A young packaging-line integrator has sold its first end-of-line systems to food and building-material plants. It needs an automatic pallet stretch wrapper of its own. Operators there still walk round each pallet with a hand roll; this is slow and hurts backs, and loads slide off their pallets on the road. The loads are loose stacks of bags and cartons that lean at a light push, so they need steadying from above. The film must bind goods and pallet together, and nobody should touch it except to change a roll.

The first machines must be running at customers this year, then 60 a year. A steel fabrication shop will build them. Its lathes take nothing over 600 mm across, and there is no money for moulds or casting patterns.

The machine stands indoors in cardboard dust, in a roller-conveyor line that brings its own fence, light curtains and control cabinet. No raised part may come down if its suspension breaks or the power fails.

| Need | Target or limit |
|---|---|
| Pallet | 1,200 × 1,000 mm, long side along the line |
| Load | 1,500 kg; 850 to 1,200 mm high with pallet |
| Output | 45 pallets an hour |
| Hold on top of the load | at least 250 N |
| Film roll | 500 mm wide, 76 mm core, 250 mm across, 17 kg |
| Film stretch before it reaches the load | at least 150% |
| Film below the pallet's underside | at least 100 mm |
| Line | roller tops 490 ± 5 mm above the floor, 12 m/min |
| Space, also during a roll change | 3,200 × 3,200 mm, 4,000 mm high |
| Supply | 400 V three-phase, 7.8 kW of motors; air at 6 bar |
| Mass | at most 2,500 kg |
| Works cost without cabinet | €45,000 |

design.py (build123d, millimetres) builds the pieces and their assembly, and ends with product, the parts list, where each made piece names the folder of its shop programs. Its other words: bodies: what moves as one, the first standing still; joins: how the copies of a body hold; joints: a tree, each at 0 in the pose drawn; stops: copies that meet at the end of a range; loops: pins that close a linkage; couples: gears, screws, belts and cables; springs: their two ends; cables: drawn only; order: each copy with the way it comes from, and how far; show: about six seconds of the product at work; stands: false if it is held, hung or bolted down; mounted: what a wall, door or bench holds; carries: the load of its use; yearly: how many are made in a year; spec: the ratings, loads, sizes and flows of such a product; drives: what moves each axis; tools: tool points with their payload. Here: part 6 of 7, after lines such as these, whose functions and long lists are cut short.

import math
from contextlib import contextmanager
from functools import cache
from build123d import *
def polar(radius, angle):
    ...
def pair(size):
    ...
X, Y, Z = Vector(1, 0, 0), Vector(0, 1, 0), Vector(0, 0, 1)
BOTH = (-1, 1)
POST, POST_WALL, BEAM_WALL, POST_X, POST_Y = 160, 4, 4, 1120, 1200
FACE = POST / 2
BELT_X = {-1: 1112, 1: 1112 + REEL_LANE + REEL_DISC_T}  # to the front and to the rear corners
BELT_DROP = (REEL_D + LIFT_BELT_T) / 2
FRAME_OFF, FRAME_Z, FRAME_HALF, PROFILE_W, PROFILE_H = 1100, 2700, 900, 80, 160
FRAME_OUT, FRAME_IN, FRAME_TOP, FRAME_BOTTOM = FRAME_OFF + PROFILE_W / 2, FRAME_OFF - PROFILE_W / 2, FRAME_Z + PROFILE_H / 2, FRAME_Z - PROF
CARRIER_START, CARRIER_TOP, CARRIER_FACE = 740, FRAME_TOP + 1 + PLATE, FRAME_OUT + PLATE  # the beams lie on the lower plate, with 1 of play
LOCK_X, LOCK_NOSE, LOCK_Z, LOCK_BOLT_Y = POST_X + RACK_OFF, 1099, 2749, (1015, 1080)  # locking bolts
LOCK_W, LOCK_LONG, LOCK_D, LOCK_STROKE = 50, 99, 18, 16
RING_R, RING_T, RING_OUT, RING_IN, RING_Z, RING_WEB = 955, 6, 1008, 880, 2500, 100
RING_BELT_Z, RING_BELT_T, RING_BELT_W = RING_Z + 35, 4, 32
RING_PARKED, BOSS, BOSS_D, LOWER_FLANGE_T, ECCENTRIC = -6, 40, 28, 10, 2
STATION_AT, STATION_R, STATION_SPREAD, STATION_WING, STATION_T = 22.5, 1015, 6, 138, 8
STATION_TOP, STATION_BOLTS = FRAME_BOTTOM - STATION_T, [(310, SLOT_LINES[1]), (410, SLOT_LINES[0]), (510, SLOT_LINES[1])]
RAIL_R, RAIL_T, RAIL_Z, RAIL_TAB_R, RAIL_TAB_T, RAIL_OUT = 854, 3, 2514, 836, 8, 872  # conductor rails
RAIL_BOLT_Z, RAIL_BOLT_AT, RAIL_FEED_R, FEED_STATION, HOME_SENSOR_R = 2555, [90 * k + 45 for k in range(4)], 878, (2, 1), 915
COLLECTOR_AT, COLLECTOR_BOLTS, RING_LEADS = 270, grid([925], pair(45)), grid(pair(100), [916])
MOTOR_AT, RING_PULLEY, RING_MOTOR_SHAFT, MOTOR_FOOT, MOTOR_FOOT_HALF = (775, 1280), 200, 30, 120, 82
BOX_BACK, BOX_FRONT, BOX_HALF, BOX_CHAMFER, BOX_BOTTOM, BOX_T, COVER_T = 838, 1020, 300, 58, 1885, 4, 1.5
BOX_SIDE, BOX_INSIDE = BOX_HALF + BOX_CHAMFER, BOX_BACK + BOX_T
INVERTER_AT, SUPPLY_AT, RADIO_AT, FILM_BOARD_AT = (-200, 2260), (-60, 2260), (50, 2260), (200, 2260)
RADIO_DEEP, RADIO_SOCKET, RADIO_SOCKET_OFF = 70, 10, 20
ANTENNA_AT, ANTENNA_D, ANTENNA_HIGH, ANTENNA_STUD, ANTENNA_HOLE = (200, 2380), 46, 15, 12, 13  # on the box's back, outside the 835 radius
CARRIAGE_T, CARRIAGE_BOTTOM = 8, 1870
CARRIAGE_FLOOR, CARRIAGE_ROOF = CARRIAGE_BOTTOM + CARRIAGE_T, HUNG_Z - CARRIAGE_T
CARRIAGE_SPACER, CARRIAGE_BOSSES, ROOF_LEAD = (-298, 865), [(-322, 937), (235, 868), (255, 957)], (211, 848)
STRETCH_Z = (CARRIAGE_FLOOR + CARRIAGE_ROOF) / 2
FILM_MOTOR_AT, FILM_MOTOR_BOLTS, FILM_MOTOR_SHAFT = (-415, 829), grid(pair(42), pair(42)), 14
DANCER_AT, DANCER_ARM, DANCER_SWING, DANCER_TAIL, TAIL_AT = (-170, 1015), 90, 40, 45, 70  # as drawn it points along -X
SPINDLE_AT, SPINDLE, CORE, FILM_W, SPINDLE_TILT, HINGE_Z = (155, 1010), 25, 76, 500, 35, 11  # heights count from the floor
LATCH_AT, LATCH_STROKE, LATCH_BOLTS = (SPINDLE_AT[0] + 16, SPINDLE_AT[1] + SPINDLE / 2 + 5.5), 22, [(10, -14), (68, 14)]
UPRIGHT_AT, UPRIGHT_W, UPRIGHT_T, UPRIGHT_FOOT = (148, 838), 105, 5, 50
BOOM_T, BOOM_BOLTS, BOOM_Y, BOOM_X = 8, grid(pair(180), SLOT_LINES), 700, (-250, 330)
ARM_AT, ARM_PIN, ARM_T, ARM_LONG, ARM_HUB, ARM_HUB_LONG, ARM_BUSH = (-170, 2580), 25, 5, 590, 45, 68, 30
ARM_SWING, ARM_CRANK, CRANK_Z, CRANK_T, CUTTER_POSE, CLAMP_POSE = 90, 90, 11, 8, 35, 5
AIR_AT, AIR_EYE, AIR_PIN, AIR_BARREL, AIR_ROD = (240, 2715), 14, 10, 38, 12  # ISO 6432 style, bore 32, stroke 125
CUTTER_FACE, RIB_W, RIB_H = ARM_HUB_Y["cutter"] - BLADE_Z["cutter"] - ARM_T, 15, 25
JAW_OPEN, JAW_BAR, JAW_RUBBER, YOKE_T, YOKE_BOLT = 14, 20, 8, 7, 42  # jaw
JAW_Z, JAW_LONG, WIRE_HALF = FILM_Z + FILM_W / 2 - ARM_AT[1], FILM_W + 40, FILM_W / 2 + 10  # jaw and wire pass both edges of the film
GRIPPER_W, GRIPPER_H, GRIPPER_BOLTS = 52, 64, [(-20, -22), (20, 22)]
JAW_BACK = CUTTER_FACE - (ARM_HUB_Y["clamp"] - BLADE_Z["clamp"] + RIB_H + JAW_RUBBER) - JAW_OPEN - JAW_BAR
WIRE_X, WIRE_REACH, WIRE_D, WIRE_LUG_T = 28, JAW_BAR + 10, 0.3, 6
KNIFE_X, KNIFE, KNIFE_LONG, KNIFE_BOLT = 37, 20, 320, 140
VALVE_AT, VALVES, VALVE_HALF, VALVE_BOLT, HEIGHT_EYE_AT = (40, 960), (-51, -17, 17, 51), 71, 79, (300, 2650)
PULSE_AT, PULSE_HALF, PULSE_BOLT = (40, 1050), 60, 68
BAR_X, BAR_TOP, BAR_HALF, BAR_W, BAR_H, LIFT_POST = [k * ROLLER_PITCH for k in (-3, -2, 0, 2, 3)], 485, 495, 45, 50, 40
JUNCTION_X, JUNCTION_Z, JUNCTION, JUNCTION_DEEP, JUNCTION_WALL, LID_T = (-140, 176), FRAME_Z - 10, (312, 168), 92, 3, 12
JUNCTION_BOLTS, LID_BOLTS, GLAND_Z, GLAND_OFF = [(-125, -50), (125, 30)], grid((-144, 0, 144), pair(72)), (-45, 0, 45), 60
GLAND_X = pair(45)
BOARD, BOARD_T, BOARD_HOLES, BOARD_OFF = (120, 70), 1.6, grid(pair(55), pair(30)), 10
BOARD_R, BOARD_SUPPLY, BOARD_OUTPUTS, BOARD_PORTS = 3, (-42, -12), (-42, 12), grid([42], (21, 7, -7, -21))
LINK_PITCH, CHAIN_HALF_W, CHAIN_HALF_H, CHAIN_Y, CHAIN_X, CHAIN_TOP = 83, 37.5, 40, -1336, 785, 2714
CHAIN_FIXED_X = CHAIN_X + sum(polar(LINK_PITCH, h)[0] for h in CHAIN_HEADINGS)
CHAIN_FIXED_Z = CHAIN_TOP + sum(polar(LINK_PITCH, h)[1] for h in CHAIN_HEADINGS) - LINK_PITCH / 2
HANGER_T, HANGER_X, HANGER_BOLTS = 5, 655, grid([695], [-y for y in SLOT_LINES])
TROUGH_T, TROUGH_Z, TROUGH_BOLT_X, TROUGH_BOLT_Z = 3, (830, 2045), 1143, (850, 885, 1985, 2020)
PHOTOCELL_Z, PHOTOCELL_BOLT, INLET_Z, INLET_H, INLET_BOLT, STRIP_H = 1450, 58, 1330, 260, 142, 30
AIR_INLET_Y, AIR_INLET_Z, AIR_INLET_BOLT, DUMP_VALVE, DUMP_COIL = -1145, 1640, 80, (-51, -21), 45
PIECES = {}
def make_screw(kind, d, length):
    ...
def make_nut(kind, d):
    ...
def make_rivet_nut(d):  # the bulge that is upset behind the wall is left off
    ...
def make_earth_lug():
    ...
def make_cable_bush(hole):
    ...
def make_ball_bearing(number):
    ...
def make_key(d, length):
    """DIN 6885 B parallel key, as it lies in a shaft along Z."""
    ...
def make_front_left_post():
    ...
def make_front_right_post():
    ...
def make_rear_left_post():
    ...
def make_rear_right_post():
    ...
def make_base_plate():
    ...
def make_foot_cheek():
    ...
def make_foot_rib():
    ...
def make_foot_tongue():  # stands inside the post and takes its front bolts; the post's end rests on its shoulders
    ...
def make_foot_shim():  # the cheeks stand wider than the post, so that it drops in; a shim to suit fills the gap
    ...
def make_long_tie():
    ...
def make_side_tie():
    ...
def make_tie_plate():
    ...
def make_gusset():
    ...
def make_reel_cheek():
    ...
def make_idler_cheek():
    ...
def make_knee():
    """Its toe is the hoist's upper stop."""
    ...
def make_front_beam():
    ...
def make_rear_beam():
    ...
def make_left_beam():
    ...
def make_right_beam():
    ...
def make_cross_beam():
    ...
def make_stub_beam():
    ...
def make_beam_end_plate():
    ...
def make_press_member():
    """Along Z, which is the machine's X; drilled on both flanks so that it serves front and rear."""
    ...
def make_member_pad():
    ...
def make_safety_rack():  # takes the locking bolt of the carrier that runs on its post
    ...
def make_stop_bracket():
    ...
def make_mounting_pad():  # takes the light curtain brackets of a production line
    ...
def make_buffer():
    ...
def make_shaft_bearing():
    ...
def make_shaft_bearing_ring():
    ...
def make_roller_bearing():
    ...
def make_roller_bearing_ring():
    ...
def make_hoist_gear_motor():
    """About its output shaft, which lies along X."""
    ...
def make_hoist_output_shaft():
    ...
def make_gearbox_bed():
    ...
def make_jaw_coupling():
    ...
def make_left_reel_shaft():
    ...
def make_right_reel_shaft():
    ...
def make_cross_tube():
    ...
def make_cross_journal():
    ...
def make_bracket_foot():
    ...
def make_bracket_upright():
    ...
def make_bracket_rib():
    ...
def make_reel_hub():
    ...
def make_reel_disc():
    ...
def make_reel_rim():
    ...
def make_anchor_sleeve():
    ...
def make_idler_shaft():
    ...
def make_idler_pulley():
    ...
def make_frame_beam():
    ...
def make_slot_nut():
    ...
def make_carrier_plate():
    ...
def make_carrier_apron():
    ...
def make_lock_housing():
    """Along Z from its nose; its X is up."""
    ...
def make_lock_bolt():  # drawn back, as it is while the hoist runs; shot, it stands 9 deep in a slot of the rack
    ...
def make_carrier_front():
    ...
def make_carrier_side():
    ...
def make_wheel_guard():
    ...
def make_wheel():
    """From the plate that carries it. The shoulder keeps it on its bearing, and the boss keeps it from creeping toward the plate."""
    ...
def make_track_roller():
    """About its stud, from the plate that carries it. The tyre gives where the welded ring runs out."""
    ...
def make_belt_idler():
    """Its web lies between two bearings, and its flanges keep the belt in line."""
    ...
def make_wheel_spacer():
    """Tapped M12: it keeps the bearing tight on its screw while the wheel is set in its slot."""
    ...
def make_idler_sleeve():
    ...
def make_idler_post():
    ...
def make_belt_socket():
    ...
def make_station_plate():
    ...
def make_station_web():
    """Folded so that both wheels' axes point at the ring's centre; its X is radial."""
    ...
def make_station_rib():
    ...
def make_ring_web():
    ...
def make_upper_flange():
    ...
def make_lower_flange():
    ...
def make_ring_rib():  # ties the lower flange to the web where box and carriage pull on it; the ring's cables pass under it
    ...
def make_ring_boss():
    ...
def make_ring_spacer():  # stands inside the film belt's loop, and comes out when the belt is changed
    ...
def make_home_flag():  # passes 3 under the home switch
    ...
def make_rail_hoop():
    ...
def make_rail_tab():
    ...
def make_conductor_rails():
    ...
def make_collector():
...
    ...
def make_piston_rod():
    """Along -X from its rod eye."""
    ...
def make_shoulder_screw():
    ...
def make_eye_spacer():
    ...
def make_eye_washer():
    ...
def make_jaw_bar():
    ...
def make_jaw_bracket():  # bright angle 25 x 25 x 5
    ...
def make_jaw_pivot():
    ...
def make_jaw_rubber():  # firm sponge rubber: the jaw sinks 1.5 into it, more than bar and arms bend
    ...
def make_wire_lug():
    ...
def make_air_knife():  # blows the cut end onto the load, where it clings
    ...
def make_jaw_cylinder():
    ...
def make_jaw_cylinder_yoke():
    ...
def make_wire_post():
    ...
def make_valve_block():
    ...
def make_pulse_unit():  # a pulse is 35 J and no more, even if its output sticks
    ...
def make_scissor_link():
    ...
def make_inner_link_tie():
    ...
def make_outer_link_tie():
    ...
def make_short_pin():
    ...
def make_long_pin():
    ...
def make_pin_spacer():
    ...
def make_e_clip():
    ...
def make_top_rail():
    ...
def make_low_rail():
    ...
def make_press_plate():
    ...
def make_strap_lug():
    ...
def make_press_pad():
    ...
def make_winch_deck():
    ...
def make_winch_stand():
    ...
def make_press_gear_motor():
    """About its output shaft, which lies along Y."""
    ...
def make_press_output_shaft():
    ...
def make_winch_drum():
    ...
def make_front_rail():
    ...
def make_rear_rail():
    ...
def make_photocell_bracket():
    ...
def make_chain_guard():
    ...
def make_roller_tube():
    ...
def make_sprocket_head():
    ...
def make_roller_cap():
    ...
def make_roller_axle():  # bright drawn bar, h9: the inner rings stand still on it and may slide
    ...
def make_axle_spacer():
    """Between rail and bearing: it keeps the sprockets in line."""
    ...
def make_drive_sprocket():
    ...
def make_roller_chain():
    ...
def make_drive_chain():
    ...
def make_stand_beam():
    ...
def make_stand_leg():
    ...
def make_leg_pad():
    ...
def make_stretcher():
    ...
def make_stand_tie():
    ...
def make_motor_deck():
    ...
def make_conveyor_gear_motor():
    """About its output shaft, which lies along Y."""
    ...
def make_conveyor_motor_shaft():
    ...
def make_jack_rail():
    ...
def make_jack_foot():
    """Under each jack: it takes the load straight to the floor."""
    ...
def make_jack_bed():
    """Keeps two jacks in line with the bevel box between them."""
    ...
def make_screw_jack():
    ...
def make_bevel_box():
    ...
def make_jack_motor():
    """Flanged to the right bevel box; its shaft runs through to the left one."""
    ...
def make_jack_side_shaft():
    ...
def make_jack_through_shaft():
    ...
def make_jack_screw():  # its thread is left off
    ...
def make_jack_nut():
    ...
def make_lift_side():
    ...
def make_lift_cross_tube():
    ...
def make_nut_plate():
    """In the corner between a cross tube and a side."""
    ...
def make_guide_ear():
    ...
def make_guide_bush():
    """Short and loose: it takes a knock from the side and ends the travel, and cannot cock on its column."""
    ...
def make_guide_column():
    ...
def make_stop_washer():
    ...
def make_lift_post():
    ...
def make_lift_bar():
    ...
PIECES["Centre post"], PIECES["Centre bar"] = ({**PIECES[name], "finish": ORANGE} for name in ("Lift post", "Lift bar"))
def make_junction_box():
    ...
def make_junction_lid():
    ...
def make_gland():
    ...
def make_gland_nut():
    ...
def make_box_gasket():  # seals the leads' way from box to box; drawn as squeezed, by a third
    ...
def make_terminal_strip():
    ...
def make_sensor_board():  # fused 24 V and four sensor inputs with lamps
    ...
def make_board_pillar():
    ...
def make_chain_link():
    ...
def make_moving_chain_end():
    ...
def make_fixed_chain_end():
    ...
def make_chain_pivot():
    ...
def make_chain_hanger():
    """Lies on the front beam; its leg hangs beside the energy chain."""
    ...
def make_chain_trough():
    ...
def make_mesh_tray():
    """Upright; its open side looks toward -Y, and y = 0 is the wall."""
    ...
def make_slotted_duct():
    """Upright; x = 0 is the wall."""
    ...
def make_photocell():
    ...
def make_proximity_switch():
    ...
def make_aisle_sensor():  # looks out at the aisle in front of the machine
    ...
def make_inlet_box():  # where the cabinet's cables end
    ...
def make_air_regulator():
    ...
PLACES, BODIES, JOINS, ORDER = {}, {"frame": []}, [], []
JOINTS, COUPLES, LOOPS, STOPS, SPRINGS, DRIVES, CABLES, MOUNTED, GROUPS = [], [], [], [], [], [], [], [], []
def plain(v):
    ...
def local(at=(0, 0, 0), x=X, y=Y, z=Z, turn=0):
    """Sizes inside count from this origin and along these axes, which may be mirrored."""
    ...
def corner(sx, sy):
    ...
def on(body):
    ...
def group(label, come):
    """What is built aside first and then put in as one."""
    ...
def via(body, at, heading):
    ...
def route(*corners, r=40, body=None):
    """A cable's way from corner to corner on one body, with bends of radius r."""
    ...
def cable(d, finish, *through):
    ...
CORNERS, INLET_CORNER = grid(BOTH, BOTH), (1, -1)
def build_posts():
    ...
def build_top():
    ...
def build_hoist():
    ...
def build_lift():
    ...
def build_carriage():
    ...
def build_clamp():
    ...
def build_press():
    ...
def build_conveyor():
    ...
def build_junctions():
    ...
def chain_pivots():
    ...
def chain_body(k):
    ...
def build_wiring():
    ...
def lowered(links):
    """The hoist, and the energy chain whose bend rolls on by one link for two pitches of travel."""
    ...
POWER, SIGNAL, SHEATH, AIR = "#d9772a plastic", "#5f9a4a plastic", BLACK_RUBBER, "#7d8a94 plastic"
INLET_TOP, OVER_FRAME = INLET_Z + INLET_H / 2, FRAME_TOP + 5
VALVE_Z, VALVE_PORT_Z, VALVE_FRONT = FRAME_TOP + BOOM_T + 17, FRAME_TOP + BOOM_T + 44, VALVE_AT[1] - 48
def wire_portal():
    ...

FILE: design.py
def through_chain(offset, *start):
    """From the post's side over the trough, through every link, and out above the hanger."""
    lane, top = CHAIN_Y + offset, TROUGH_Z[1] + 35
    through = route(*start, (POST_X + FACE, lane - 10, 1780), (CHAIN_FIXED_X + 70, lane, top - 80), (CHAIN_FIXED_X + 70, lane, top), (CHAIN_FIXED_X, lane, top), (CHAIN_FIXED_X, lane, CHAIN_FIXED_Z), r=33, body="frame")
    with local(Y * lane, X, Z, -Y):
        through += [via(chain_body(n), at + along * (LINK_PITCH / 2), -along) for n, (at, along) in reversed(list(enumerate(chain_pivots()))[1:-1])]
    return through, [(CHAIN_X, lane, CHAIN_TOP - LINK_PITCH / 2), (CHAIN_X, lane, FRAME_TOP + 25 - offset)]


def round_frame(sx, start):
    """On top of the front, side and rear beams to the valve block."""
    side, cut = FRAME_IN + 25, CARRIER_START - 40
    return [*start, (sx * side, -cut, OVER_FRAME), (sx * side, cut, OVER_FRAME), (sx * cut, side, OVER_FRAME), (sx * 420, side, OVER_FRAME), (sx * 320, VALVE_AT[1] - 20, VALVE_Z), (VALVE_AT[0] + sx * VALVE_HALF, VALVE_AT[1] - 20, VALVE_Z)]


def wire_lift():
    left, right = JUNCTION_X
    lane, strip, board = -FRAME_OUT - GLAND_OFF, -FRAME_OUT - JUNCTION_WALL - 3 - STRIP_H, -FRAME_OUT - JUNCTION_WALL - 3 - BOARD_OFF - BOARD_T
    low, middle, high = (JUNCTION_Z + z for z in GLAND_Z)
    out = left - JUNCTION[0] / 2 - 60

    def to_motor(k, z):
        x, y, box = -MOTOR_AT[0] - MOTOR_FOOT + 17, -MOTOR_AT[1] - 132 - 11 * k, -MOTOR_AT[0] + 25 * k
        return [(out, lane, z), (out - 150, lane + 15, 2665 + 12 * k), (x, lane + 15, 2680 + 12 * k), (x, y, 2650 + 12 * k), (x, y, 2330), (box, -MOTOR_AT[1] - 108, 2215), (box, -MOTOR_AT[1] - 108, RING_BELT_Z - 375)]

    ends = [(10, POWER, low, to_motor(0, low)), (7, SIGNAL, middle, to_motor(1, middle)), (10, SHEATH, high, [(left + 110, lane, high), (left + 40, lane + 5, JUNCTION_Z + 15), (left + 40, strip, JUNCTION_Z + 15)])]
    for k, (d, finish, z, end) in enumerate(ends):  # ring motor, its encoder, and 400 V, 24 V and signals for the frame
        offset, inlet = 18 - 12 * k, Vector(POST_X + FACE + 45, -POST_Y - 17 - 13 * k, INLET_TOP)
        through, start = through_chain(offset, inlet, inlet + Z * 90)
        cable(d, finish, *through, *route(*start, (CHAIN_X, lane + 10, 2742 - offset), (HANGER_X, lane + 10, 2742 - offset), (right + 250, lane, z), *end, r=30))
    outlet = Vector(POST_X + FACE + 50, AIR_INLET_Y + DUMP_VALVE[0], AIR_INLET_Z + 21)
    through, start = through_chain(-18, outlet, outlet + (0, -25, 0), outlet + (25, -110, 20))
    cable(8, AIR, *through, *route(*round_frame(1, [*start, (CHAIN_X, -FRAME_OUT, FRAME_TOP + 43), (CHAIN_X + 15, -985, OVER_FRAME + 15)]), r=30))
    feed, rail = (Vector(*polar(r, 270 - STATION_AT)) for r in (RAIL_FEED_R, RAIL_OUT - 3))
    cable(8, SHEATH, *route((left - 40, strip, JUNCTION_Z + 15), (left - 40, lane, JUNCTION_Z + 15), (left - 110, lane, high), (out, lane, high), (out, lane, OVER_FRAME + 12), feed + Z * (OVER_FRAME + 12),
                            feed + Z * (STATION_TOP - 14), rail + Z * (RAIL_BOLT_Z + 33), r=24))
    cable(8, SHEATH, *route(*round_frame(-1, [(left + 15, strip, JUNCTION_Z + 15), (left + 15, lane - 12, JUNCTION_Z + 15), (left + GLAND_X[1], lane, JUNCTION_Z + 55), (left + GLAND_X[1], lane, FRAME_TOP + 60), (left - 100, -FRAME_IN - 25, OVER_FRAME), (40 - CARRIER_START, -FRAME_IN - 25, OVER_FRAME)]), r=24))
    for x, z, (u, v) in ((40, middle - 5.6, BOARD_SUPPLY), (52, low, BOARD_OUTPUTS)):  # 24 V to the sensor board, and its signals back to the terminal strip
        cable(4, SHEATH, *route((left + x, strip, middle - 5.6), (left + x, lane, middle - 5.6), (left + 110, lane, z), (right - 110, lane, z), (right + u, lane, middle + v), (right + u, board, middle + v), r=15))
    home, x = Vector(*polar(HOME_SENSOR_R, 270 + STATION_AT)), right + GLAND_X[0]
    cable(4, SHEATH, *route(home + Z * (FRAME_BOTTOM + 30), home + Z * (OVER_FRAME + 10), (x, -FRAME_OFF, OVER_FRAME + 10), (x, lane, FRAME_TOP + 60), (x, lane, JUNCTION_Z + 55), (right + BOARD_PORTS[0][0], lane - 10, middle + BOARD_PORTS[0][1]),
                            (right + BOARD_PORTS[0][0], board, middle + BOARD_PORTS[0][1]), r=15))


def to_lock(sx, sy, from_side):
    """Off a beam, over a carrier and down through its window to the locking bolt."""
    over, wall, (x, y) = CARRIER_TOP + 4, LOCK_X - LOCK_W / 2, (1020, 1008) if from_side else (1000, 1022)
    beam = [(FRAME_OFF, u, z) if from_side else (u, FRAME_OFF, z) for u, z in ((540, OVER_FRAME), (620, over), (800, over))]
    return [(sx * u, sy * v, z) for u, v, z in (*beam, (x, y, over), (x, y, LOCK_Z - 10 * (not from_side)), (wall, y, LOCK_Z - 10 * (not from_side)))]


def wire_locks():
    """One loop from box to box passes all four locking bolts, and through them the slack-belt switches."""
    lane, strip = -FRAME_OUT - GLAND_OFF, -FRAME_OUT - JUNCTION_WALL - 3 - STRIP_H
    start, end = (x + u for x, u in zip(JUNCTION_X, GLAND_X))
    boom = [(x, FRAME_OFF, z) for x, z in ((-330, OVER_FRAME), (-250, OVER_FRAME + BOOM_T), (250, OVER_FRAME + BOOM_T), (330, OVER_FRAME))]
    runs = [[(start + 20, strip, JUNCTION_Z + 15), (start + 20, lane - 12, JUNCTION_Z + 15), (start, lane, JUNCTION_Z + 55), (start, lane, FRAME_TOP + 60), (start - 110, -FRAME_OFF, OVER_FRAME), *to_lock(-1, -1, False)],
            [*to_lock(-1, 1, False)[::-1], *boom, *to_lock(1, 1, False)], *([*to_lock(sx, -1, True)[::-1], *to_lock(sx, 1, True)] for sx in BOTH),
            [*to_lock(1, -1, False)[::-1], (end + 110, -FRAME_OFF, OVER_FRAME), (end, lane, FRAME_TOP + 60), (end, lane, JUNCTION_Z + 55), (end + 18, lane, JUNCTION_Z + BOARD_PORTS[1][1]),
             (JUNCTION_X[1] + BOARD_PORTS[1][0], lane + 15, JUNCTION_Z + BOARD_PORTS[1][1]), (JUNCTION_X[1] + BOARD_PORTS[1][0], -FRAME_OUT - JUNCTION_WALL - 3 - BOARD_OFF - BOARD_T, JUNCTION_Z + BOARD_PORTS[1][1])]]
    for run in runs:
        cable(6, SHEATH, *route(*run, r=20))
    for sx, sy in CORNERS:
        with corner(sx, sy):
            switch, wall = Vector(BELT_X[sy] - 26, POST_Y - BELT_DROP - 8, CARRIER_TOP + 54), LOCK_X - LOCK_W / 2
            cable(4, SHEATH, *route(switch, switch - Y * 30, (wall - 20, 1036, switch.Z), (wall - 20, 1036, LOCK_Z + 10), (wall, 1036, LOCK_Z + 10), r=14))

def wire_clamp():
    def from_valve(x):
        return [(x, VALVE_FRONT, VALVE_PORT_Z), (x, VALVE_FRONT - 60, VALVE_PORT_Z)]

    x, z = HEIGHT_EYE_AT
    cable(4, SHEATH, *route((x, BOOM_Y + 14, z), (x, BOOM_Y + 50, z), (x + 35, BOOM_Y + 100, z + 30), (x + 35, BOOM_Y + 100, VALVE_Z + 14), (205, VALVE_AT[1] + 20, VALVE_Z + 14), (155, VALVE_AT[1] + 20, VALVE_Z), (VALVE_AT[0] + VALVE_HALF, VALVE_AT[1] + 20, VALVE_Z), r=15))
    for arm, pose, valve in (("cutter", CUTTER_POSE, VALVES[3]), ("clamp", CLAMP_POSE, VALVES[2])):
        along = air_length(pose).normalized()
        along, up = Vector(along.X, 0, along.Y), Vector(along.Y, 0, -along.X)
        for side, far in zip((1, -1), (50, AIR_NOSE - 30)):
            port = Vector(AIR_AT[0], air_y(arm), AIR_AT[1]) + along * far + up * 30
            cable(6, AIR, *route(*from_valve(VALVE_AT[0] + valve + 6 * side), (port.X, port.Y, VALVE_PORT_Z), (port.X - 5, port.Y, FRAME_TOP + 15), r=20), via(arm + " cylinder", port, -up))
    cable(4, SHEATH, *route((VALVE_AT[0], VALVE_AT[1] + 35, VALVE_Z), (PULSE_AT[0], PULSE_AT[1] - 30, VALVE_Z)))

    def down_arm(d, finish, start, k, out, *way_down, end=()):
        x, drop = -45 + 8 * k, (ARM_AT[0] - 60 + 8 * k, CUTTER_FACE - out)
        through = route(*start, (*drop, start[-1][2]), (*drop, ARM_AT[1] + 20), r=20)
        with local((ARM_AT[0], CUTTER_FACE, ARM_AT[1]), X, Z, -Y), local(turn=CUTTER_POSE):
            through += route((x, -60, out), (x, -85, out), *way_down, r=14, body="cutter arm") + [via("jaw bar", at, Z) for at in end]
        cable(d, finish, *through)

    for k in range(2):  # two hoses to the jaw's cylinder, and two leads to the ends of the hot wire
        post, port, over, pulse = JAW_Z + pair(WIRE_HALF)[k], 10 + 22 * k, KNIFE + 7 - 12 * k, (PULSE_AT[1] - 4 + 8 * k, VALVE_PORT_Z + 8)
        down_arm(4, AIR, from_valve(VALVE_AT[0] + VALVES[1] - 6 + 12 * k), k, 50, (-42, JAW_Z + 120, port), (-42, JAW_Z, port), (-GRIPPER_W / 2, JAW_Z, port))
        down_arm(3, SHEATH, [(PULSE_AT[0] - PULSE_HALF, *pulse), (-120 - 8 * k, *pulse)], k, 33, (WIRE_X, -105, 33), (WIRE_X, -130, over), (WIRE_X, post, over), (WIRE_X, post, JAW_BACK - 12), end=[(WIRE_X, post, JAW_BACK - WIRE_LUG_T)])
    down_arm(6, AIR, from_valve(VALVE_AT[0] + VALVES[0]), 2, 42, (KNIFE_X + 8, -110, 42), (KNIFE_X + 8, -190, KNIFE / 2), (KNIFE_X, -230, KNIFE / 2), (KNIFE_X, JAW_Z + KNIFE_LONG / 2, KNIFE / 2))


def along_ring(radius, start, end):
    count = math.ceil((start - end) / 15)
    return [via("ring", (*polar(radius, a), RING_Z + 5), polar(1, a - 90)) for a in (start + (end - start) * k / count for k in range(count + 1))]


def wire_ring():
    (side, hole), board = RING_LEADS[1], BOX_INSIDE + BOARD_OFF + BOARD_T
    (ix, iz), (sx, sz), (rx, rz), (bx, bz) = INVERTER_AT, SUPPLY_AT, RADIO_AT, FILM_BOARD_AT
    cable(9, SHEATH, *route((-15, hole + 8, RING_Z + 45), (-side - 4, hole, RING_Z + 45), (-side - 4, hole, iz + 130), (ix + 20, hole, iz + 130), (ix + 20, hole, iz + 75), r=30))
    cable(6, SHEATH, *route((-15, hole + 8, RING_Z + 30), (5 - side, hole, RING_Z + 30), (5 - side, hole, sz + 130), (sx, hole, sz + 95), (sx, hole, sz + 60), r=20))
    for x, z, y, (u, v) in ((sx, sz - 60, 885, BOARD_SUPPLY), (rx, rz - 45, 895, BOARD_OUTPUTS)):
        cable(4, SHEATH, *route((x, y, z), (x, y, z - 40), (bx - u, y, z - 40), (bx - u, y, bz + v), (bx - u, board, bz + v), r=15))
    cable(4, SIGNAL, *route((rx - 10, 900, rz - 45), (rx - 10, 900, iz - 125), (ix, 900, iz - 125), (ix, 900, iz - 75), r=15))
    (ax, az), socket = ANTENNA_AT, Vector(rx, BOX_INSIDE + RADIO_DEEP + RADIO_SOCKET, rz - RADIO_SOCKET_OFF)
    cable(2.8, SHEATH, *route(socket, (rx, 955, socket.Z), (rx, 955, az - 65), (ax, 955, az - 65), (ax, 955, az), (ax, BOX_BACK + ANTENNA_STUD, az), r=25))
    motor = route((ix - 15, hole + 25, iz + 75), (ix - 15, hole + 25, iz + 140), (side - 4, hole, iz + 140), (side - 4, hole, RING_Z + 45), (*polar(915, 76), RING_Z + 15), r=28) + along_ring(915, 70, -48)
    u, v = BOARD_PORTS[0]  # takes the inverter's 24 V status output
    cable(4, SHEATH, *route((ix + 15, 925, iz - 75), (ix + 15, 925, iz - 140), (bx - u, 925, iz - 140), (bx - u, 925, bz + v), (bx - u, board, bz + v), r=15))
    guards = route((ix + 5, hole + 45, iz + 75), (ix + 5, hole + 45, iz + 120), (side + 5, hole + 2, iz + 120), (side + 5, hole + 2, RING_Z + 25), (*polar(930, 77), RING_Z + 8), r=15) + along_ring(930, 70, -95)
    with local(turn=180):
        drop, box = polar(858, 125), Vector(FILM_MOTOR_AT[0] - 80, FILM_MOTOR_AT[1] - 32, CARRIAGE_ROOF - 178)
        cable(9, POWER, *motor, *route((*polar(905, 128), RING_Z + 5), (*drop, RING_Z + 5), (*drop, box.Z), box, r=28))
        switch = Vector(UPRIGHT_AT[0] - 30, UPRIGHT_AT[1] + UPRIGHT_T + 8, STRETCH_Z)
        cable(4, SHEATH, *guards, *route((*polar(922, 81), RING_Z + 5), (*ROOF_LEAD, RING_Z + 5), (*ROOF_LEAD, switch.Z), switch, r=15))
        latch, under = Vector(LATCH_AT[0] + 55, LATCH_AT[1] - 20, CARRIAGE_ROOF - 7), CARRIAGE_BOTTOM - 6
        cable(4, SHEATH, *route(latch, (latch.X, 905, latch.Z), (latch.X - 8, switch.Y, latch.Z - 50), (latch.X - 8, switch.Y, switch.Z - 15), switch - Z * 15, r=15))
        cable(4, SHEATH, *route((DANCER_AT[0], DANCER_AT[1] - 15, under), (DANCER_AT[0], 960, under), (-345, 880, under), (-345, 775, under), (-345, 775, box.Z - 85), (box.X + 8, box.Y + 18, box.Z - 85), box + (8, 18, -37), r=15))


def build_cables():
    wire_portal()
    with on("lift"):
        wire_lift()
        wire_locks()
        wire_clamp()
    with on("ring"), local(turn=RING_PARKED + 180):
        wire_ring()


def build():
    build_posts()
    build_conveyor()
    with group("lifting frame", Z * 1600):
        build_lift()
        build_carriage()
        build_clamp()
        build_junctions()
    build_top()
    build_hoist()
    build_press()
    build_wiring()
    build_cables()


def wrapping_cycle():
    """A pallet runs in and is raised and held. The jaw holds the film's end for the first turn; the ring spirals down and up; the film is laid on the anvil, clamped and cut."""
    def ring(angle, **more):
        return {"ring": angle, "fast roller": 8 * angle, "film roll": angle, **more}

    clamp_down, cutter_down = {"clamp arm": -CLAMP_POSE}, {"cutter arm": -CUTTER_POSE}
    spiral = [{"move": {**lowered(links), **ring(310 + 85 * turn, dancer=12 + 14 * (turn % 2))}, "seconds": 0.35, "steady": True} for turn, links in enumerate((1, 2, 3, 4, 3, 2, 1, 0), 1)]
    return [{"move": {"conveyor": 120, **clamp_down, **ring(50)}, "seconds": 0.4},
            {"move": {"pallet lift": 100, "press": -1100, **cutter_down}, "seconds": 0.5},
            {"move": {"clamp jaw": JAW_OPEN}, "seconds": 0.2},
            {"move": ring(310, dancer=20), "seconds": 0.7},
            {"move": {"clamp jaw": 0}, "seconds": 0.2},
            {"move": {"clamp arm": ARM_SWING - CLAMP_POSE, "cutter arm": ARM_SWING - CUTTER_POSE}, "seconds": 0.3},
            *spiral,
            {"move": clamp_down, "seconds": 0.3},
            {"move": ring(1130), "seconds": 0.4},
            {"move": cutter_down, "seconds": 0.3},
            {"move": {"clamp jaw": JAW_OPEN, "pallet lift": 0, "press": 0, "dancer": 0}, "seconds": 0.4}]


build()

if __name__ == "__main__":
    assembly = Compound(children=[
        *[at * make_base_plate() for at in PLACES["Base plate"]],  # Base plate
        *[at * make_foot_tongue() for at in PLACES["Foot tongue"]],  # Foot tongue
        *[at * make_foot_cheek() for at in PLACES["Foot cheek"]],  # Foot cheek
        *[at * make_foot_rib() for at in PLACES["Foot rib"]],  # Foot rib
        *[at * make_front_left_post() for at in PLACES["Front left post"]],  # Front left post
        *[at * make_rivet_nut(10) for at in PLACES["Rivet nut M10"]],  # Rivet nut M10
        *[at * make_rivet_nut(8) for at in PLACES["Rivet nut M8"]],  # Rivet nut M8
        *[at * make_rivet_nut(5) for at in PLACES["Rivet nut M5"]],  # Rivet nut M5
        *[at * make_screw("Button screw", 10, 16) for at in PLACES["Button screw M10x16"]],  # Button screw M10x16
        *[at * make_foot_shim() for at in PLACES["Foot shim"]],  # Foot shim
        *[at * make_screw("Button screw", 10, 30) for at in PLACES["Button screw M10x30"]],  # Button screw M10x30
        *[at * make_rear_left_post() for at in PLACES["Rear left post"]],  # Rear left post
        *[at * make_front_right_post() for at in PLACES["Front right post"]],  # Front right post
        *[at * make_rivet_nut(6) for at in PLACES["Rivet nut M6"]],  # Rivet nut M6
        *[at * make_cable_bush(25) for at in PLACES["Cable bush 25"]],  # Cable bush 25
        *[at * make_rear_right_post() for at in PLACES["Rear right post"]],  # Rear right post
        *[at * make_long_tie() for at in PLACES["Long tie"]],  # Long tie
        *[at * make_tie_plate() for at in PLACES["Tie plate"]],  # Tie plate
        *[at * make_screw("Button screw", 10, 40) for at in PLACES["Button screw M10x40"]],  # Button screw M10x40
        *[at * make_side_tie() for at in PLACES["Side tie"]],  # Side tie
        *[at * make_mounting_pad() for at in PLACES["Mounting pad"]],  # Mounting pad
        *[at * make_screw("Button screw", 8, 20) for at in PLACES["Button screw M8x20"]],  # Button screw M8x20
        *[at * make_stop_bracket() for at in PLACES["Stop bracket"]],  # Stop bracket
        *[at * make_screw("Button screw", 8, 25) for at in PLACES["Button screw M8x25"]],  # Button screw M8x25
        *[at * make_safety_rack() for at in PLACES["Safety rack"]],  # Safety rack
        *[at * make_buffer() for at in PLACES["Buffer"]],  # Buffer
        *[at * make_screw("Button screw", 8, 16) for at in PLACES["Button screw M8x16"]],  # Button screw M8x16
        *[at * make_stand_beam() for at in PLACES["Stand beam"]],  # Stand beam
        *[at * make_stand_leg() for at in PLACES["Stand leg"]],  # Stand leg
        *[at * make_leg_pad() for at in PLACES["Leg pad"]],  # Leg pad
        *[at * make_stretcher() for at in PLACES["Stretcher"]],  # Stretcher
        *[at * make_stand_tie() for at in PLACES["Stand tie"]],  # Stand tie
        *[at * make_jack_rail() for at in PLACES["Jack rail"]],  # Jack rail
        *[at * make_jack_foot() for at in PLACES["Jack foot"]],  # Jack foot
        *[at * make_jack_bed() for at in PLACES["Jack bed"]],  # Jack bed
        *[at * make_motor_deck() for at in PLACES["Motor deck"]],  # Motor deck
        *[at * make_guide_column() for at in PLACES["Guide column"]],  # Guide column
        *[at * make_jack_motor() for at in PLACES["Jack motor"]],  # Jack motor
        *[at * make_jack_through_shaft() for at in PLACES["Jack through shaft"]],  # Jack through shaft
        *[at * make_bevel_box() for at in PLACES["Bevel box"]],  # Bevel box
        *[at * make_jack_side_shaft() for at in PLACES["Jack side shaft"]],  # Jack side shaft
        *[at * make_screw_jack() for at in PLACES["Screw jack"]],  # Screw jack
        *[at * make_jack_screw() for at in PLACES["Jack screw"]],  # Jack screw
        *[at * make_jack_nut() for at in PLACES["Jack nut"]],  # Jack nut
        *[at * make_screw("Cap screw", 10, 20) for at in PLACES["Cap screw M10x20"]],  # Cap screw M10x20
        *[at * make_lift_side() for at in PLACES["Lift side"]],  # Lift side
        *[at * make_lift_cross_tube() for at in PLACES["Lift cross tube"]],  # Lift cross tube
        *[at * make_nut_plate() for at in PLACES["Nut plate"]],  # Nut plate
        *[at * make_lift_post() for at in PLACES["Lift post"]],  # Lift post
        *[at * make_lift_bar() for at in PLACES["Lift bar"]],  # Lift bar
        *[at * make_lift_post() for at in PLACES["Centre post"]],  # Centre post
        *[at * make_lift_bar() for at in PLACES["Centre bar"]],  # Centre bar
        *[at * make_guide_ear() for at in PLACES["Guide ear"]],  # Guide ear
        *[at * make_guide_bush() for at in PLACES["Guide bush"]],  # Guide bush
        *[at * make_screw("Cap screw", 6, 16) for at in PLACES["Cap screw M6x16"]],  # Cap screw M6x16
        *[at * make_screw("Hex bolt", 10, 30) for at in PLACES["Hex bolt M10x30"]],  # Hex bolt M10x30
        *[at * make_stop_washer() for at in PLACES["Stop washer"]],  # Stop washer
        *[at * make_screw("Button screw", 10, 20) for at in PLACES["Button screw M10x20"]],  # Button screw M10x20
        *[at * make_conveyor_gear_motor() for at in PLACES["Conveyor gear motor"]],  # Conveyor gear motor
        *[at * make_conveyor_motor_shaft() for at in PLACES["Conveyor motor shaft"]],  # Conveyor motor shaft
        *[at * make_key(25, 56) for at in PLACES["Key 25x56"]],  # Key 25x56
        *[at * make_drive_sprocket() for at in PLACES["Drive sprocket"]],  # Drive sprocket
        *[at * make_screw("Set screw", 8, 12) for at in PLACES["Set screw M8x12"]],  # Set screw M8x12
        *[at * make_screw("Cap screw", 10, 25) for at in PLACES["Cap screw M10x25"]],  # Cap screw M10x25
        *[at * make_earth_lug() for at in PLACES["Earth lug"]],  # Earth lug
        *[at * make_screw("Button screw", 8, 12) for at in PLACES["Button screw M8x12"]],  # Button screw M8x12
        *[at * make_front_rail() for at in PLACES["Front rail"]],  # Front rail
        *[at * make_screw("Hex bolt", 8, 20) for at in PLACES["Hex bolt M8x20"]],  # Hex bolt M8x20
        *[at * make_rear_rail() for at in PLACES["Rear rail"]],  # Rear rail
        *[at * make_photocell_bracket() for at in PLACES["Photocell bracket"]],  # Photocell bracket
        *[at * make_screw("Cap screw", 4, 8) for at in PLACES["Cap screw M4x8"]],  # Cap screw M4x8
        *[at * make_photocell() for at in PLACES["Photocell"]],  # Photocell
        *[at * make_roller_tube() for at in PLACES["Roller tube"]],  # Roller tube
        *[at * make_sprocket_head() for at in PLACES["Sprocket head"]],  # Sprocket head
        *[at * make_roller_cap() for at in PLACES["Roller cap"]],  # Roller cap
        *[at * make_ball_bearing(6004) for at in PLACES["Bearing 6004"]],  # Bearing 6004
        *[at * make_roller_axle() for at in PLACES["Roller axle"]],  # Roller axle
        *[at * make_axle_spacer() for at in PLACES["Axle spacer"]],  # Axle spacer
        *[at * make_drive_chain() for at in PLACES["Drive chain"]],  # Drive chain
        *[at * make_roller_chain() for at in PLACES["Roller chain"]],  # Roller chain
        *[at * make_chain_guard() for at in PLACES["Chain guard"]],  # Chain guard
        *[at * make_screw("Button screw", 4, 8) for at in PLACES["Button screw M4x8"]],  # Button screw M4x8
        *[at * make_frame_beam() for at in PLACES["Frame beam"]],  # Frame beam
        *[at * make_slot_nut() for at in PLACES["Slot nut"]],  # Slot nut
        *[at * make_carrier_plate() for at in PLACES["Carrier plate"]],  # Carrier plate
        *[at * make_carrier_front() for at in PLACES["Carrier front"]],  # Carrier front
        *[at * make_carrier_side() for at in PLACES["Carrier side"]],  # Carrier side
        *[at * make_wheel_guard() for at in PLACES["Wheel guard"]],  # Wheel guard
        *[at * make_wheel() for at in PLACES["Wheel"]],  # Wheel
        *[at * make_ball_bearing(6201) for at in PLACES["Bearing 6201"]],  # Bearing 6201
        *[at * make_wheel_spacer() for at in PLACES["Wheel spacer"]],  # Wheel spacer
        *[at * make_screw("Cap screw", 12, 50) for at in PLACES["Cap screw M12x50"]],  # Cap screw M12x50
        *[at * make_nut("Lock nut", 12) for at in PLACES["Lock nut M12"]],  # Lock nut M12
        *[at * make_lock_housing() for at in PLACES["Lock housing"]],  # Lock housing
        *[at * make_lock_bolt() for at in PLACES["Lock bolt"]],  # Lock bolt
        *[at * make_screw("Cap screw", 8, 20) for at in PLACES["Cap screw M8x20"]],  # Cap screw M8x20
        *[at * make_belt_socket() for at in PLACES["Belt socket"]],  # Belt socket
        *[at * make_carrier_apron() for at in PLACES["Carrier apron"]],  # Carrier apron
        *[at * make_ring_web() for at in PLACES["Ring web"]],  # Ring web
        *[at * make_upper_flange() for at in PLACES["Upper flange"]],  # Upper flange
        *[at * make_lower_flange() for at in PLACES["Lower flange"]],  # Lower flange
        *[at * make_ring_rib() for at in PLACES["Ring rib"]],  # Ring rib
        *[at * make_ring_boss() for at in PLACES["Ring boss"]],  # Ring boss
        *[at * make_home_flag() for at in PLACES["Home flag"]],  # Home flag
        *[at * make_station_plate() for at in PLACES["Station plate"]],  # Station plate
        *[at * make_station_web() for at in PLACES["Station web"]],  # Station web
        *[at * make_station_rib() for at in PLACES["Station rib"]],  # Station rib
        *[at * make_track_roller() for at in PLACES["Track roller"]],  # Track roller
        *[at * make_cable_bush(15) for at in PLACES["Cable bush 15"]],  # Cable bush 15
        *[at * make_rail_hoop() for at in PLACES["Rail hoop"]],  # Rail hoop
        *[at * make_rail_tab() for at in PLACES["Rail tab"]],  # Rail tab
        *[at * make_conductor_rails() for at in PLACES["Conductor rails"]],  # Conductor rails
        *[at * make_screw("Cap screw", 6, 12) for at in PLACES["Cap screw M6x12"]],  # Cap screw M6x12
        *[at * make_screw("Cap screw", 8, 16) for at in PLACES["Cap screw M8x16"]],  # Cap screw M8x16
        *[at * make_collector() for at in PLACES["Collector"]],  # Collector
        *[at * make_drive_packer() for at in PLACES["Drive packer"]],  # Drive packer
        *[at * make_drive_plate() for at in PLACES["Drive plate"]],  # Drive plate
        *[at * make_motor_plate() for at in PLACES["Motor plate"]],  # Motor plate
        *[at * make_tension_lug() for at in PLACES["Tension lug"]],  # Tension lug
        *[at * make_drive_floor() for at in PLACES["Drive floor"]],  # Drive floor
        *[at * make_drive_side() for at in PLACES["Drive side"]],  # Drive side
        *[at * make_drive_rib() for at in PLACES["Drive rib"]],  # Drive rib
        *[at * make_idler_post() for at in PLACES["Idler post"]],  # Idler post
        *[at * make_belt_idler() for at in PLACES["Belt idler"]],  # Belt idler
        *[at * make_idler_sleeve() for at in PLACES["Idler sleeve"]],  # Idler sleeve
        *[at * make_screw("Cap screw", 12, 60) for at in PLACES["Cap screw M12x60"]],  # Cap screw M12x60
        *[at * make_screw("Cap screw", 8, 30) for at in PLACES["Cap screw M8x30"]],  # Cap screw M8x30
        *[at * make_ring_gear_motor() for at in PLACES["Ring gear motor"]],  # Ring gear motor
        *[at * make_ring_motor_shaft() for at in PLACES["Ring motor shaft"]],  # Ring motor shaft
        *[at * make_key(30, 56) for at in PLACES["Key 30x56"]],  # Key 30x56
        *[at * make_ring_pulley() for at in PLACES["Ring pulley"]],  # Ring pulley
        *[at * make_screw("Hex bolt", 10, 25) for at in PLACES["Hex bolt M10x25"]],  # Hex bolt M10x25
        *[at * make_ring_belt() for at in PLACES["Ring belt"]],  # Ring belt
        *[at * make_nut("Nut", 10) for at in PLACES["Nut M10"]],  # Nut M10
        *[at * make_screw("Hex bolt", 10, 70) for at in PLACES["Hex bolt M10x70"]],  # Hex bolt M10x70
        *[at * make_box_back() for at in PLACES["Box back"]],  # Box back
        *[at * make_box_floor() for at in PLACES["Box floor"]],  # Box floor
        *[at * make_box_rib() for at in PLACES["Box rib"]],  # Box rib
        *[at * make_box_doubler() for at in PLACES["Box doubler"]],  # Box doubler
        *[at * make_box_roof() for at in PLACES["Box roof"]],  # Box roof
        *[at * make_ballast_plate() for at in PLACES["Ballast plate"]],  # Ballast plate
        *[at * make_screw("Hex bolt", 10, 80) for at in PLACES["Hex bolt M10x80"]],  # Hex bolt M10x80
        *[at * make_nut("Lock nut", 10) for at in PLACES["Lock nut M10"]],  # Lock nut M10
        *[at * make_nut("Lock nut", 8) for at in PLACES["Lock nut M8"]],  # Lock nut M8
        *[at * make_antenna() for at in PLACES["Antenna"]],  # Antenna
        *[at * make_antenna_nut() for at in PLACES["Antenna nut"]],  # Antenna nut
        *[at * make_film_inverter() for at in PLACES["Film inverter"]],  # Film inverter
        *[at * make_power_supply() for at in PLACES["Power supply"]],  # Power supply
        *[at * make_radio_link() for at in PLACES["Radio link"]],  # Radio link
        *[at * make_board_pillar() for at in PLACES["Board pillar"]],  # Board pillar
        *[at * make_sensor_board() for at in PLACES["Sensor board"]],  # Sensor board
        *[at * make_screw("Cap screw", 3, 6) for at in PLACES["Cap screw M3x6"]],  # Cap screw M3x6
        *[at * make_screw("Hex bolt", 10, 35) for at in PLACES["Hex bolt M10x35"]],  # Hex bolt M10x35
        *[at * make_box_cover() for at in PLACES["Box cover"]],  # Box cover
        *[at * make_carriage_floor() for at in PLACES["Carriage floor"]],  # Carriage floor
        *[at * make_roller_bearing() for at in PLACES["Roller bearing"]],  # Roller bearing
        *[at * make_roller_bearing_ring() for at in PLACES["Roller bearing ring"]],  # Roller bearing ring
        *[at * make_slotted_upright() for at in PLACES["Slotted upright"]],  # Slotted upright
        *[at * make_carriage_pillar() for at in PLACES["Carriage pillar"]],  # Carriage pillar
        *[at * make_stretch_tube() for at in PLACES["Stretch tube"]],  # Stretch tube
        *[at * make_lower_journal() for at in PLACES["Lower journal"]],  # Lower journal
        *[at * make_upper_journal() for at in PLACES["Upper journal"]],  # Upper journal
        *[at * make_stretch_sleeve() for at in PLACES["Stretch sleeve"]],  # Stretch sleeve
        *[at * make_film_idler() for at in PLACES["Film idler"]],  # Film idler
        *[at * make_idler_stub() for at in PLACES["Idler stub"]],  # Idler stub
        *[at * make_dancer_bush() for at in PLACES["Dancer bush"]],  # Dancer bush
        *[at * make_dancer_shaft() for at in PLACES["Dancer shaft"]],  # Dancer shaft
        *[at * make_dancer_arm() for at in PLACES["Dancer arm"]],  # Dancer arm
        *[at * make_dancer_magnet() for at in PLACES["Dancer magnet"]],  # Dancer magnet
        *[at * make_dancer_stub() for at in PLACES["Dancer stub"]],  # Dancer stub
        *[at * make_spring_anchor() for at in PLACES["Spring anchor"]],  # Spring anchor
        *[at * make_shoulder_screw() for at in PLACES["Shoulder screw"]],  # Shoulder screw
        *[at * make_dancer_sensor() for at in PLACES["Dancer sensor"]],  # Dancer sensor
        *[at * make_screw("Button screw", 4, 10) for at in PLACES["Button screw M4x10"]],  # Button screw M4x10
        *[at * make_carriage_door() for at in PLACES["Carriage door"]],  # Carriage door
        *[at * make_door_pane() for at in PLACES["Door pane"]],  # Door pane
        *[at * make_screw("Button screw", 4, 6) for at in PLACES["Button screw M4x6"]],  # Button screw M4x6
        *[at * make_interlock_target() for at in PLACES["Interlock target"]],  # Interlock target
        *[at * make_screw("Button screw", 4, 20) for at in PLACES["Button screw M4x20"]],  # Button screw M4x20
        *[at * make_carriage_roof() for at in PLACES["Carriage roof"]],  # Carriage roof
        *[at * make_dowel() for at in PLACES["Dowel"]],  # Dowel
        *[at * make_screw("Button screw", 6, 12) for at in PLACES["Button screw M6x12"]],  # Button screw M6x12
        *[at * make_dancer_spring() for at in PLACES["Dancer spring"]],  # Dancer spring
        *[at * make_spindle_hinge() for at in PLACES["Spindle hinge"]],  # Spindle hinge
        *[at * make_screw("Button screw", 6, 16) for at in PLACES["Button screw M6x16"]],  # Button screw M6x16
        *[at * make_film_spindle() for at in PLACES["Film spindle"]],  # Film spindle
        *[at * make_brake_disc() for at in PLACES["Brake disc"]],  # Brake disc
        *[at * make_lower_core_cone() for at in PLACES["Lower core cone"]],  # Lower core cone
        *[at * make_brake_washer() for at in PLACES["Brake washer"]],  # Brake washer
        *[at * make_brake_spring() for at in PLACES["Brake spring"]],  # Brake spring
        *[at * make_spindle_collar() for at in PLACES["Spindle collar"]],  # Spindle collar
        *[at * make_screw("Set screw", 8, 8) for at in PLACES["Set screw M8x8"]],  # Set screw M8x8
        *[at * make_upper_core_cone() for at in PLACES["Upper core cone"]],  # Upper core cone
        *[at * make_spindle_pin() for at in PLACES["Spindle pin"]],  # Spindle pin
        *[at * make_e_clip() for at in PLACES["E-clip"]],  # E-clip
        *[at * make_latch_housing() for at in PLACES["Latch housing"]],  # Latch housing
        *[at * make_latch_bolt() for at in PLACES["Latch bolt"]],  # Latch bolt
        *[at * make_screw("Button screw", 5, 16) for at in PLACES["Button screw M5x16"]],  # Button screw M5x16
        *[at * make_door_interlock() for at in PLACES["Door interlock"]],  # Door interlock
        *[at * make_screw("Button screw", 5, 20) for at in PLACES["Button screw M5x20"]],  # Button screw M5x20
        *[at * make_screw("Set screw", 5, 5) for at in PLACES["Set screw M5x5"]],  # Set screw M5x5
        *[at * make_key(20, 32) for at in PLACES["Key 20x32"]],  # Key 20x32
        *[at * make_stretch_gear() for at in PLACES["Stretch gear"]],  # Stretch gear
        *[at * make_screw("Set screw", 6, 8) for at in PLACES["Set screw M6x8"]],  # Set screw M6x8
        *[at * make_stretch_pinion() for at in PLACES["Stretch pinion"]],  # Stretch pinion
        *[at * make_roller_pulley() for at in PLACES["Roller pulley"]],  # Roller pulley
        *[at * make_screw("Set screw", 5, 20) for at in PLACES["Set screw M5x20"]],  # Set screw M5x20
        *[at * make_film_motor() for at in PLACES["Film motor"]],  # Film motor
        *[at * make_film_motor_shaft() for at in PLACES["Film motor shaft"]],  # Film motor shaft
        *[at * make_key(14, 18) for at in PLACES["Key 14x18"]],  # Key 14x18
        *[at * make_film_motor_pulley() for at in PLACES["Film motor pulley"]],  # Film motor pulley
        *[at * make_screw("Set screw", 5, 8) for at in PLACES["Set screw M5x8"]],  # Set screw M5x8
        *[at * make_film_belt() for at in PLACES["Film belt"]],  # Film belt
        *[at * make_ring_spacer() for at in PLACES["Ring spacer"]],  # Ring spacer
        *[at * make_clamp_boom() for at in PLACES["Clamp boom"]],  # Clamp boom
        *[at * make_clamp_wall() for at in PLACES["Clamp wall"]],  # Clamp wall
        *[at * make_boom_rib() for at in PLACES["Boom rib"]],  # Boom rib
        *[at * make_valve_block() for at in PLACES["Valve block"]],  # Valve block
        *[at * make_pulse_unit() for at in PLACES["Pulse unit"]],  # Pulse unit
        *[at * make_screw("Cap screw", 5, 12) for at in PLACES["Cap screw M5x12"]],  # Cap screw M5x12
        *[at * make_cylinder_post() for at in PLACES["Cylinder post"]],  # Cylinder post
        *[at * make_arm_hub() for at in PLACES["Arm hub"]],  # Arm hub
        *[at * make_cutter_arm() for at in PLACES["Cutter arm"]],  # Cutter arm
        *[at * make_arm_crank() for at in PLACES["Arm crank"]],  # Arm crank
        *[at * make_cutter_rib() for at in PLACES["Cutter rib"]],  # Cutter rib
        *[at * make_air_knife() for at in PLACES["Air knife"]],  # Air knife
        *[at * make_screw("Cap screw", 5, 25) for at in PLACES["Cap screw M5x25"]],  # Cap screw M5x25
        *[at * make_jaw_cylinder() for at in PLACES["Jaw cylinder"]],  # Jaw cylinder
        *[at * make_jaw_cylinder_yoke() for at in PLACES["Jaw cylinder yoke"]],  # Jaw cylinder yoke
        *[at * make_jaw_bracket() for at in PLACES["Jaw bracket"]],  # Jaw bracket
        *[at * make_jaw_bar() for at in PLACES["Jaw bar"]],  # Jaw bar
        *[at * make_wire_lug() for at in PLACES["Wire lug"]],  # Wire lug
        *[at * make_wire_post() for at in PLACES["Wire post"]],  # Wire post
        *[at * make_screw("Cap screw", 5, 16) for at in PLACES["Cap screw M5x16"]],  # Cap screw M5x16
        *[at * make_jaw_pivot() for at in PLACES["Jaw pivot"]],  # Jaw pivot
        *[at * make_screw("Cap screw", 5, 40) for at in PLACES["Cap screw M5x40"]],  # Cap screw M5x40
        *[at * make_arm_bush() for at in PLACES["Arm bush"]],  # Arm bush
        *[at * make_air_cylinder() for at in PLACES["Air cylinder"]],  # Air cylinder
        *[at * make_piston_rod() for at in PLACES["Piston rod"]],  # Piston rod
        *[at * make_eye_spacer() for at in PLACES["Eye spacer"]],  # Eye spacer
        *[at * make_clamp_arm() for at in PLACES["Clamp arm"]],  # Clamp arm
        *[at * make_anvil_bar() for at in PLACES["Anvil bar"]],  # Anvil bar
        *[at * make_jaw_rubber() for at in PLACES["Jaw rubber"]],  # Jaw rubber
        *[at * make_eye_washer() for at in PLACES["Eye washer"]],  # Eye washer
        *[at * make_arm_pin() for at in PLACES["Arm pin"]],  # Arm pin
        *[at * make_screw("Hex bolt", 12, 25) for at in PLACES["Hex bolt M12x25"]],  # Hex bolt M12x25
        *[at * make_junction_box() for at in PLACES["Junction box"]],  # Junction box
        *[at * make_terminal_strip() for at in PLACES["Terminal strip"]],  # Terminal strip
        *[at * make_screw("Cap screw", 3, 8) for at in PLACES["Cap screw M3x8"]],  # Cap screw M3x8

        *[at * make_box_gasket() for at in PLACES["Box gasket"]],  # Box gasket
        *[at * make_gland() for at in PLACES["Gland"]],  # Gland
        *[at * make_gland_nut() for at in PLACES["Gland nut"]],  # Gland nut
        *[at * make_junction_lid() for at in PLACES["Junction lid"]],  # Junction lid
        *[at * make_screw("Cap screw", 4, 16) for at in PLACES["Cap screw M4x16"]],  # Cap screw M4x16
        *[at * make_proximity_switch() for at in PLACES["Proximity switch"]],  # Proximity switch
        *[at * make_reel_cheek() for at in PLACES["Reel cheek"]],  # Reel cheek
        *[at * make_gusset() for at in PLACES["Gusset"]],  # Gusset
        *[at * make_idler_cheek() for at in PLACES["Idler cheek"]],  # Idler cheek
        *[at * make_cable_bush(30) for at in PLACES["Cable bush 30"]],  # Cable bush 30
        *[at * make_left_beam() for at in PLACES["Left beam"]],  # Left beam
        *[at * make_right_beam() for at in PLACES["Right beam"]],  # Right beam
        *[at * make_rear_beam() for at in PLACES["Rear beam"]],  # Rear beam
        *[at * make_cross_beam() for at in PLACES["Cross beam"]],  # Cross beam
        *[at * make_beam_end_plate() for at in PLACES["Beam end plate"]],  # Beam end plate
        *[at * make_stub_beam() for at in PLACES["Stub beam"]],  # Stub beam
        *[at * make_screw("Cap screw", 10, 30) for at in PLACES["Cap screw M10x30"]],  # Cap screw M10x30
        *[at * make_front_beam() for at in PLACES["Front beam"]],  # Front beam
        *[at * make_gearbox_bed() for at in PLACES["Gearbox bed"]],  # Gearbox bed
        *[at * make_knee() for at in PLACES["Knee"]],  # Knee
        *[at * make_screw("Button screw", 10, 35) for at in PLACES["Button screw M10x35"]],  # Button screw M10x35
        *[at * make_screw("Button screw", 10, 25) for at in PLACES["Button screw M10x25"]],  # Button screw M10x25
        *[at * make_press_member() for at in PLACES["Press member"]],  # Press member
        *[at * make_member_pad() for at in PLACES["Member pad"]],  # Member pad
        *[at * make_hoist_gear_motor() for at in PLACES["Hoist gear motor"]],  # Hoist gear motor
        *[at * make_hoist_output_shaft() for at in PLACES["Hoist output shaft"]],  # Hoist output shaft
        *[at * make_screw("Hex bolt", 12, 30) for at in PLACES["Hex bolt M12x30"]],  # Hex bolt M12x30
        *[at * make_key(40, 70) for at in PLACES["Key 40x70"]],  # Key 40x70
        *[at * make_jaw_coupling() for at in PLACES["Jaw coupling"]],  # Jaw coupling
        *[at * make_cross_tube() for at in PLACES["Cross tube"]],  # Cross tube
        *[at * make_cross_journal() for at in PLACES["Cross journal"]],  # Cross journal
        *[at * make_bracket_foot() for at in PLACES["Bracket foot"]],  # Bracket foot
        *[at * make_bracket_upright() for at in PLACES["Bracket upright"]],  # Bracket upright
        *[at * make_bracket_rib() for at in PLACES["Bracket rib"]],  # Bracket rib
        *[at * make_shaft_bearing() for at in PLACES["Shaft bearing"]],  # Shaft bearing
        *[at * make_shaft_bearing_ring() for at in PLACES["Shaft bearing ring"]],  # Shaft bearing ring
        *[at * make_nut("Nut", 12) for at in PLACES["Nut M12"]],  # Nut M12
        *[at * make_screw("Cap screw", 12, 35) for at in PLACES["Cap screw M12x35"]],  # Cap screw M12x35
        *[at * make_reel_hub() for at in PLACES["Reel hub"]],  # Reel hub
        *[at * make_reel_disc() for at in PLACES["Reel disc"]],  # Reel disc
        *[at * make_reel_rim() for at in PLACES["Reel rim"]],  # Reel rim
        *[at * make_anchor_sleeve() for at in PLACES["Anchor sleeve"]],  # Anchor sleeve
        *[at * make_screw("Cap screw", 10, 120) for at in PLACES["Cap screw M10x120"]],  # Cap screw M10x120
        *[at * make_left_reel_shaft() for at in PLACES["Left reel shaft"]],  # Left reel shaft
        *[at * make_key(40, 110) for at in PLACES["Key 40x110"]],  # Key 40x110
        *[at * make_right_reel_shaft() for at in PLACES["Right reel shaft"]],  # Right reel shaft
        *[at * make_screw("Set screw", 8, 20) for at in PLACES["Set screw M8x20"]],  # Set screw M8x20
        *[at * make_idler_pulley() for at in PLACES["Idler pulley"]],  # Idler pulley
        *[at * make_idler_shaft() for at in PLACES["Idler shaft"]],  # Idler shaft
        *[at * make_top_rail() for at in PLACES["Top rail"]],  # Top rail
        *[at * make_inner_link_tie() for at in PLACES["Inner link tie"]],  # Inner link tie
        *[at * make_scissor_link() for at in PLACES["Scissor link"]],  # Scissor link
        *[at * make_outer_link_tie() for at in PLACES["Outer link tie"]],  # Outer link tie
        *[at * make_short_pin() for at in PLACES["Short pin"]],  # Short pin
        *[at * make_pin_spacer() for at in PLACES["Pin spacer"]],  # Pin spacer
        *[at * make_long_pin() for at in PLACES["Long pin"]],  # Long pin
        *[at * make_press_plate() for at in PLACES["Press plate"]],  # Press plate
        *[at * make_low_rail() for at in PLACES["Low rail"]],  # Low rail
        *[at * make_strap_lug() for at in PLACES["Strap lug"]],  # Strap lug
        *[at * make_press_pad() for at in PLACES["Press pad"]],  # Press pad
        *[at * make_winch_deck() for at in PLACES["Winch deck"]],  # Winch deck
        *[at * make_winch_stand() for at in PLACES["Winch stand"]],  # Winch stand
        *[at * make_press_gear_motor() for at in PLACES["Press gear motor"]],  # Press gear motor
        *[at * make_press_output_shaft() for at in PLACES["Press output shaft"]],  # Press output shaft
        *[at * make_key(20, 66) for at in PLACES["Key 20x66"]],  # Key 20x66
        *[at * make_winch_drum() for at in PLACES["Winch drum"]],  # Winch drum
        *[at * make_screw("Button screw", 5, 12) for at in PLACES["Button screw M5x12"]],  # Button screw M5x12
        *[at * make_screw("Cap screw", 8, 25) for at in PLACES["Cap screw M8x25"]],  # Cap screw M8x25
        *[at * make_slotted_duct() for at in PLACES["Slotted duct"]],  # Slotted duct
        *[at * make_mesh_tray() for at in PLACES["Mesh tray"]],  # Mesh tray
        *[at * make_screw("Button screw", 6, 20) for at in PLACES["Button screw M6x20"]],  # Button screw M6x20
        *[at * make_inlet_box() for at in PLACES["Inlet box"]],  # Inlet box
        *[at * make_air_regulator() for at in PLACES["Air regulator"]],  # Air regulator
        *[at * make_aisle_sensor() for at in PLACES["Aisle sensor"]],  # Aisle sensor
        *[at * make_chain_hanger() for at in PLACES["Chain hanger"]],  # Chain hanger
        *[at * make_moving_chain_end() for at in PLACES["Moving chain end"]],  # Moving chain end
        *[at * make_chain_link() for at in PLACES["Chain link"]],  # Chain link
        *[at * make_chain_pivot() for at in PLACES["Chain pivot"]],  # Chain pivot
        *[at * make_fixed_chain_end() for at in PLACES["Fixed chain end"]],  # Fixed chain end
        *[at * make_chain_trough() for at in PLACES["Chain trough"]],  # Chain trough
    ])

product = {
    "name": "Rotary-ring pallet stretch wrapper",
    "yearly": 60,

    "pieces": PIECES,
    "bodies": BODIES,
    "joins": JOINS,
    "joints": JOINTS,
    "stops": STOPS,
    "loops": LOOPS,
    "couples": COUPLES,
    "springs": SPRINGS,
    "drives": DRIVES,
    "tools": [{"on": "Film spindle-1", "at": plain(Vector(*SPINDLE_AT, STRETCH_Z).rotate(Axis.Z, RING_PARKED)), "payload_kg": 17},
              {"on": "Centre bar-1", "at": [0, 0, BAR_TOP], "payload_kg": 1500}],
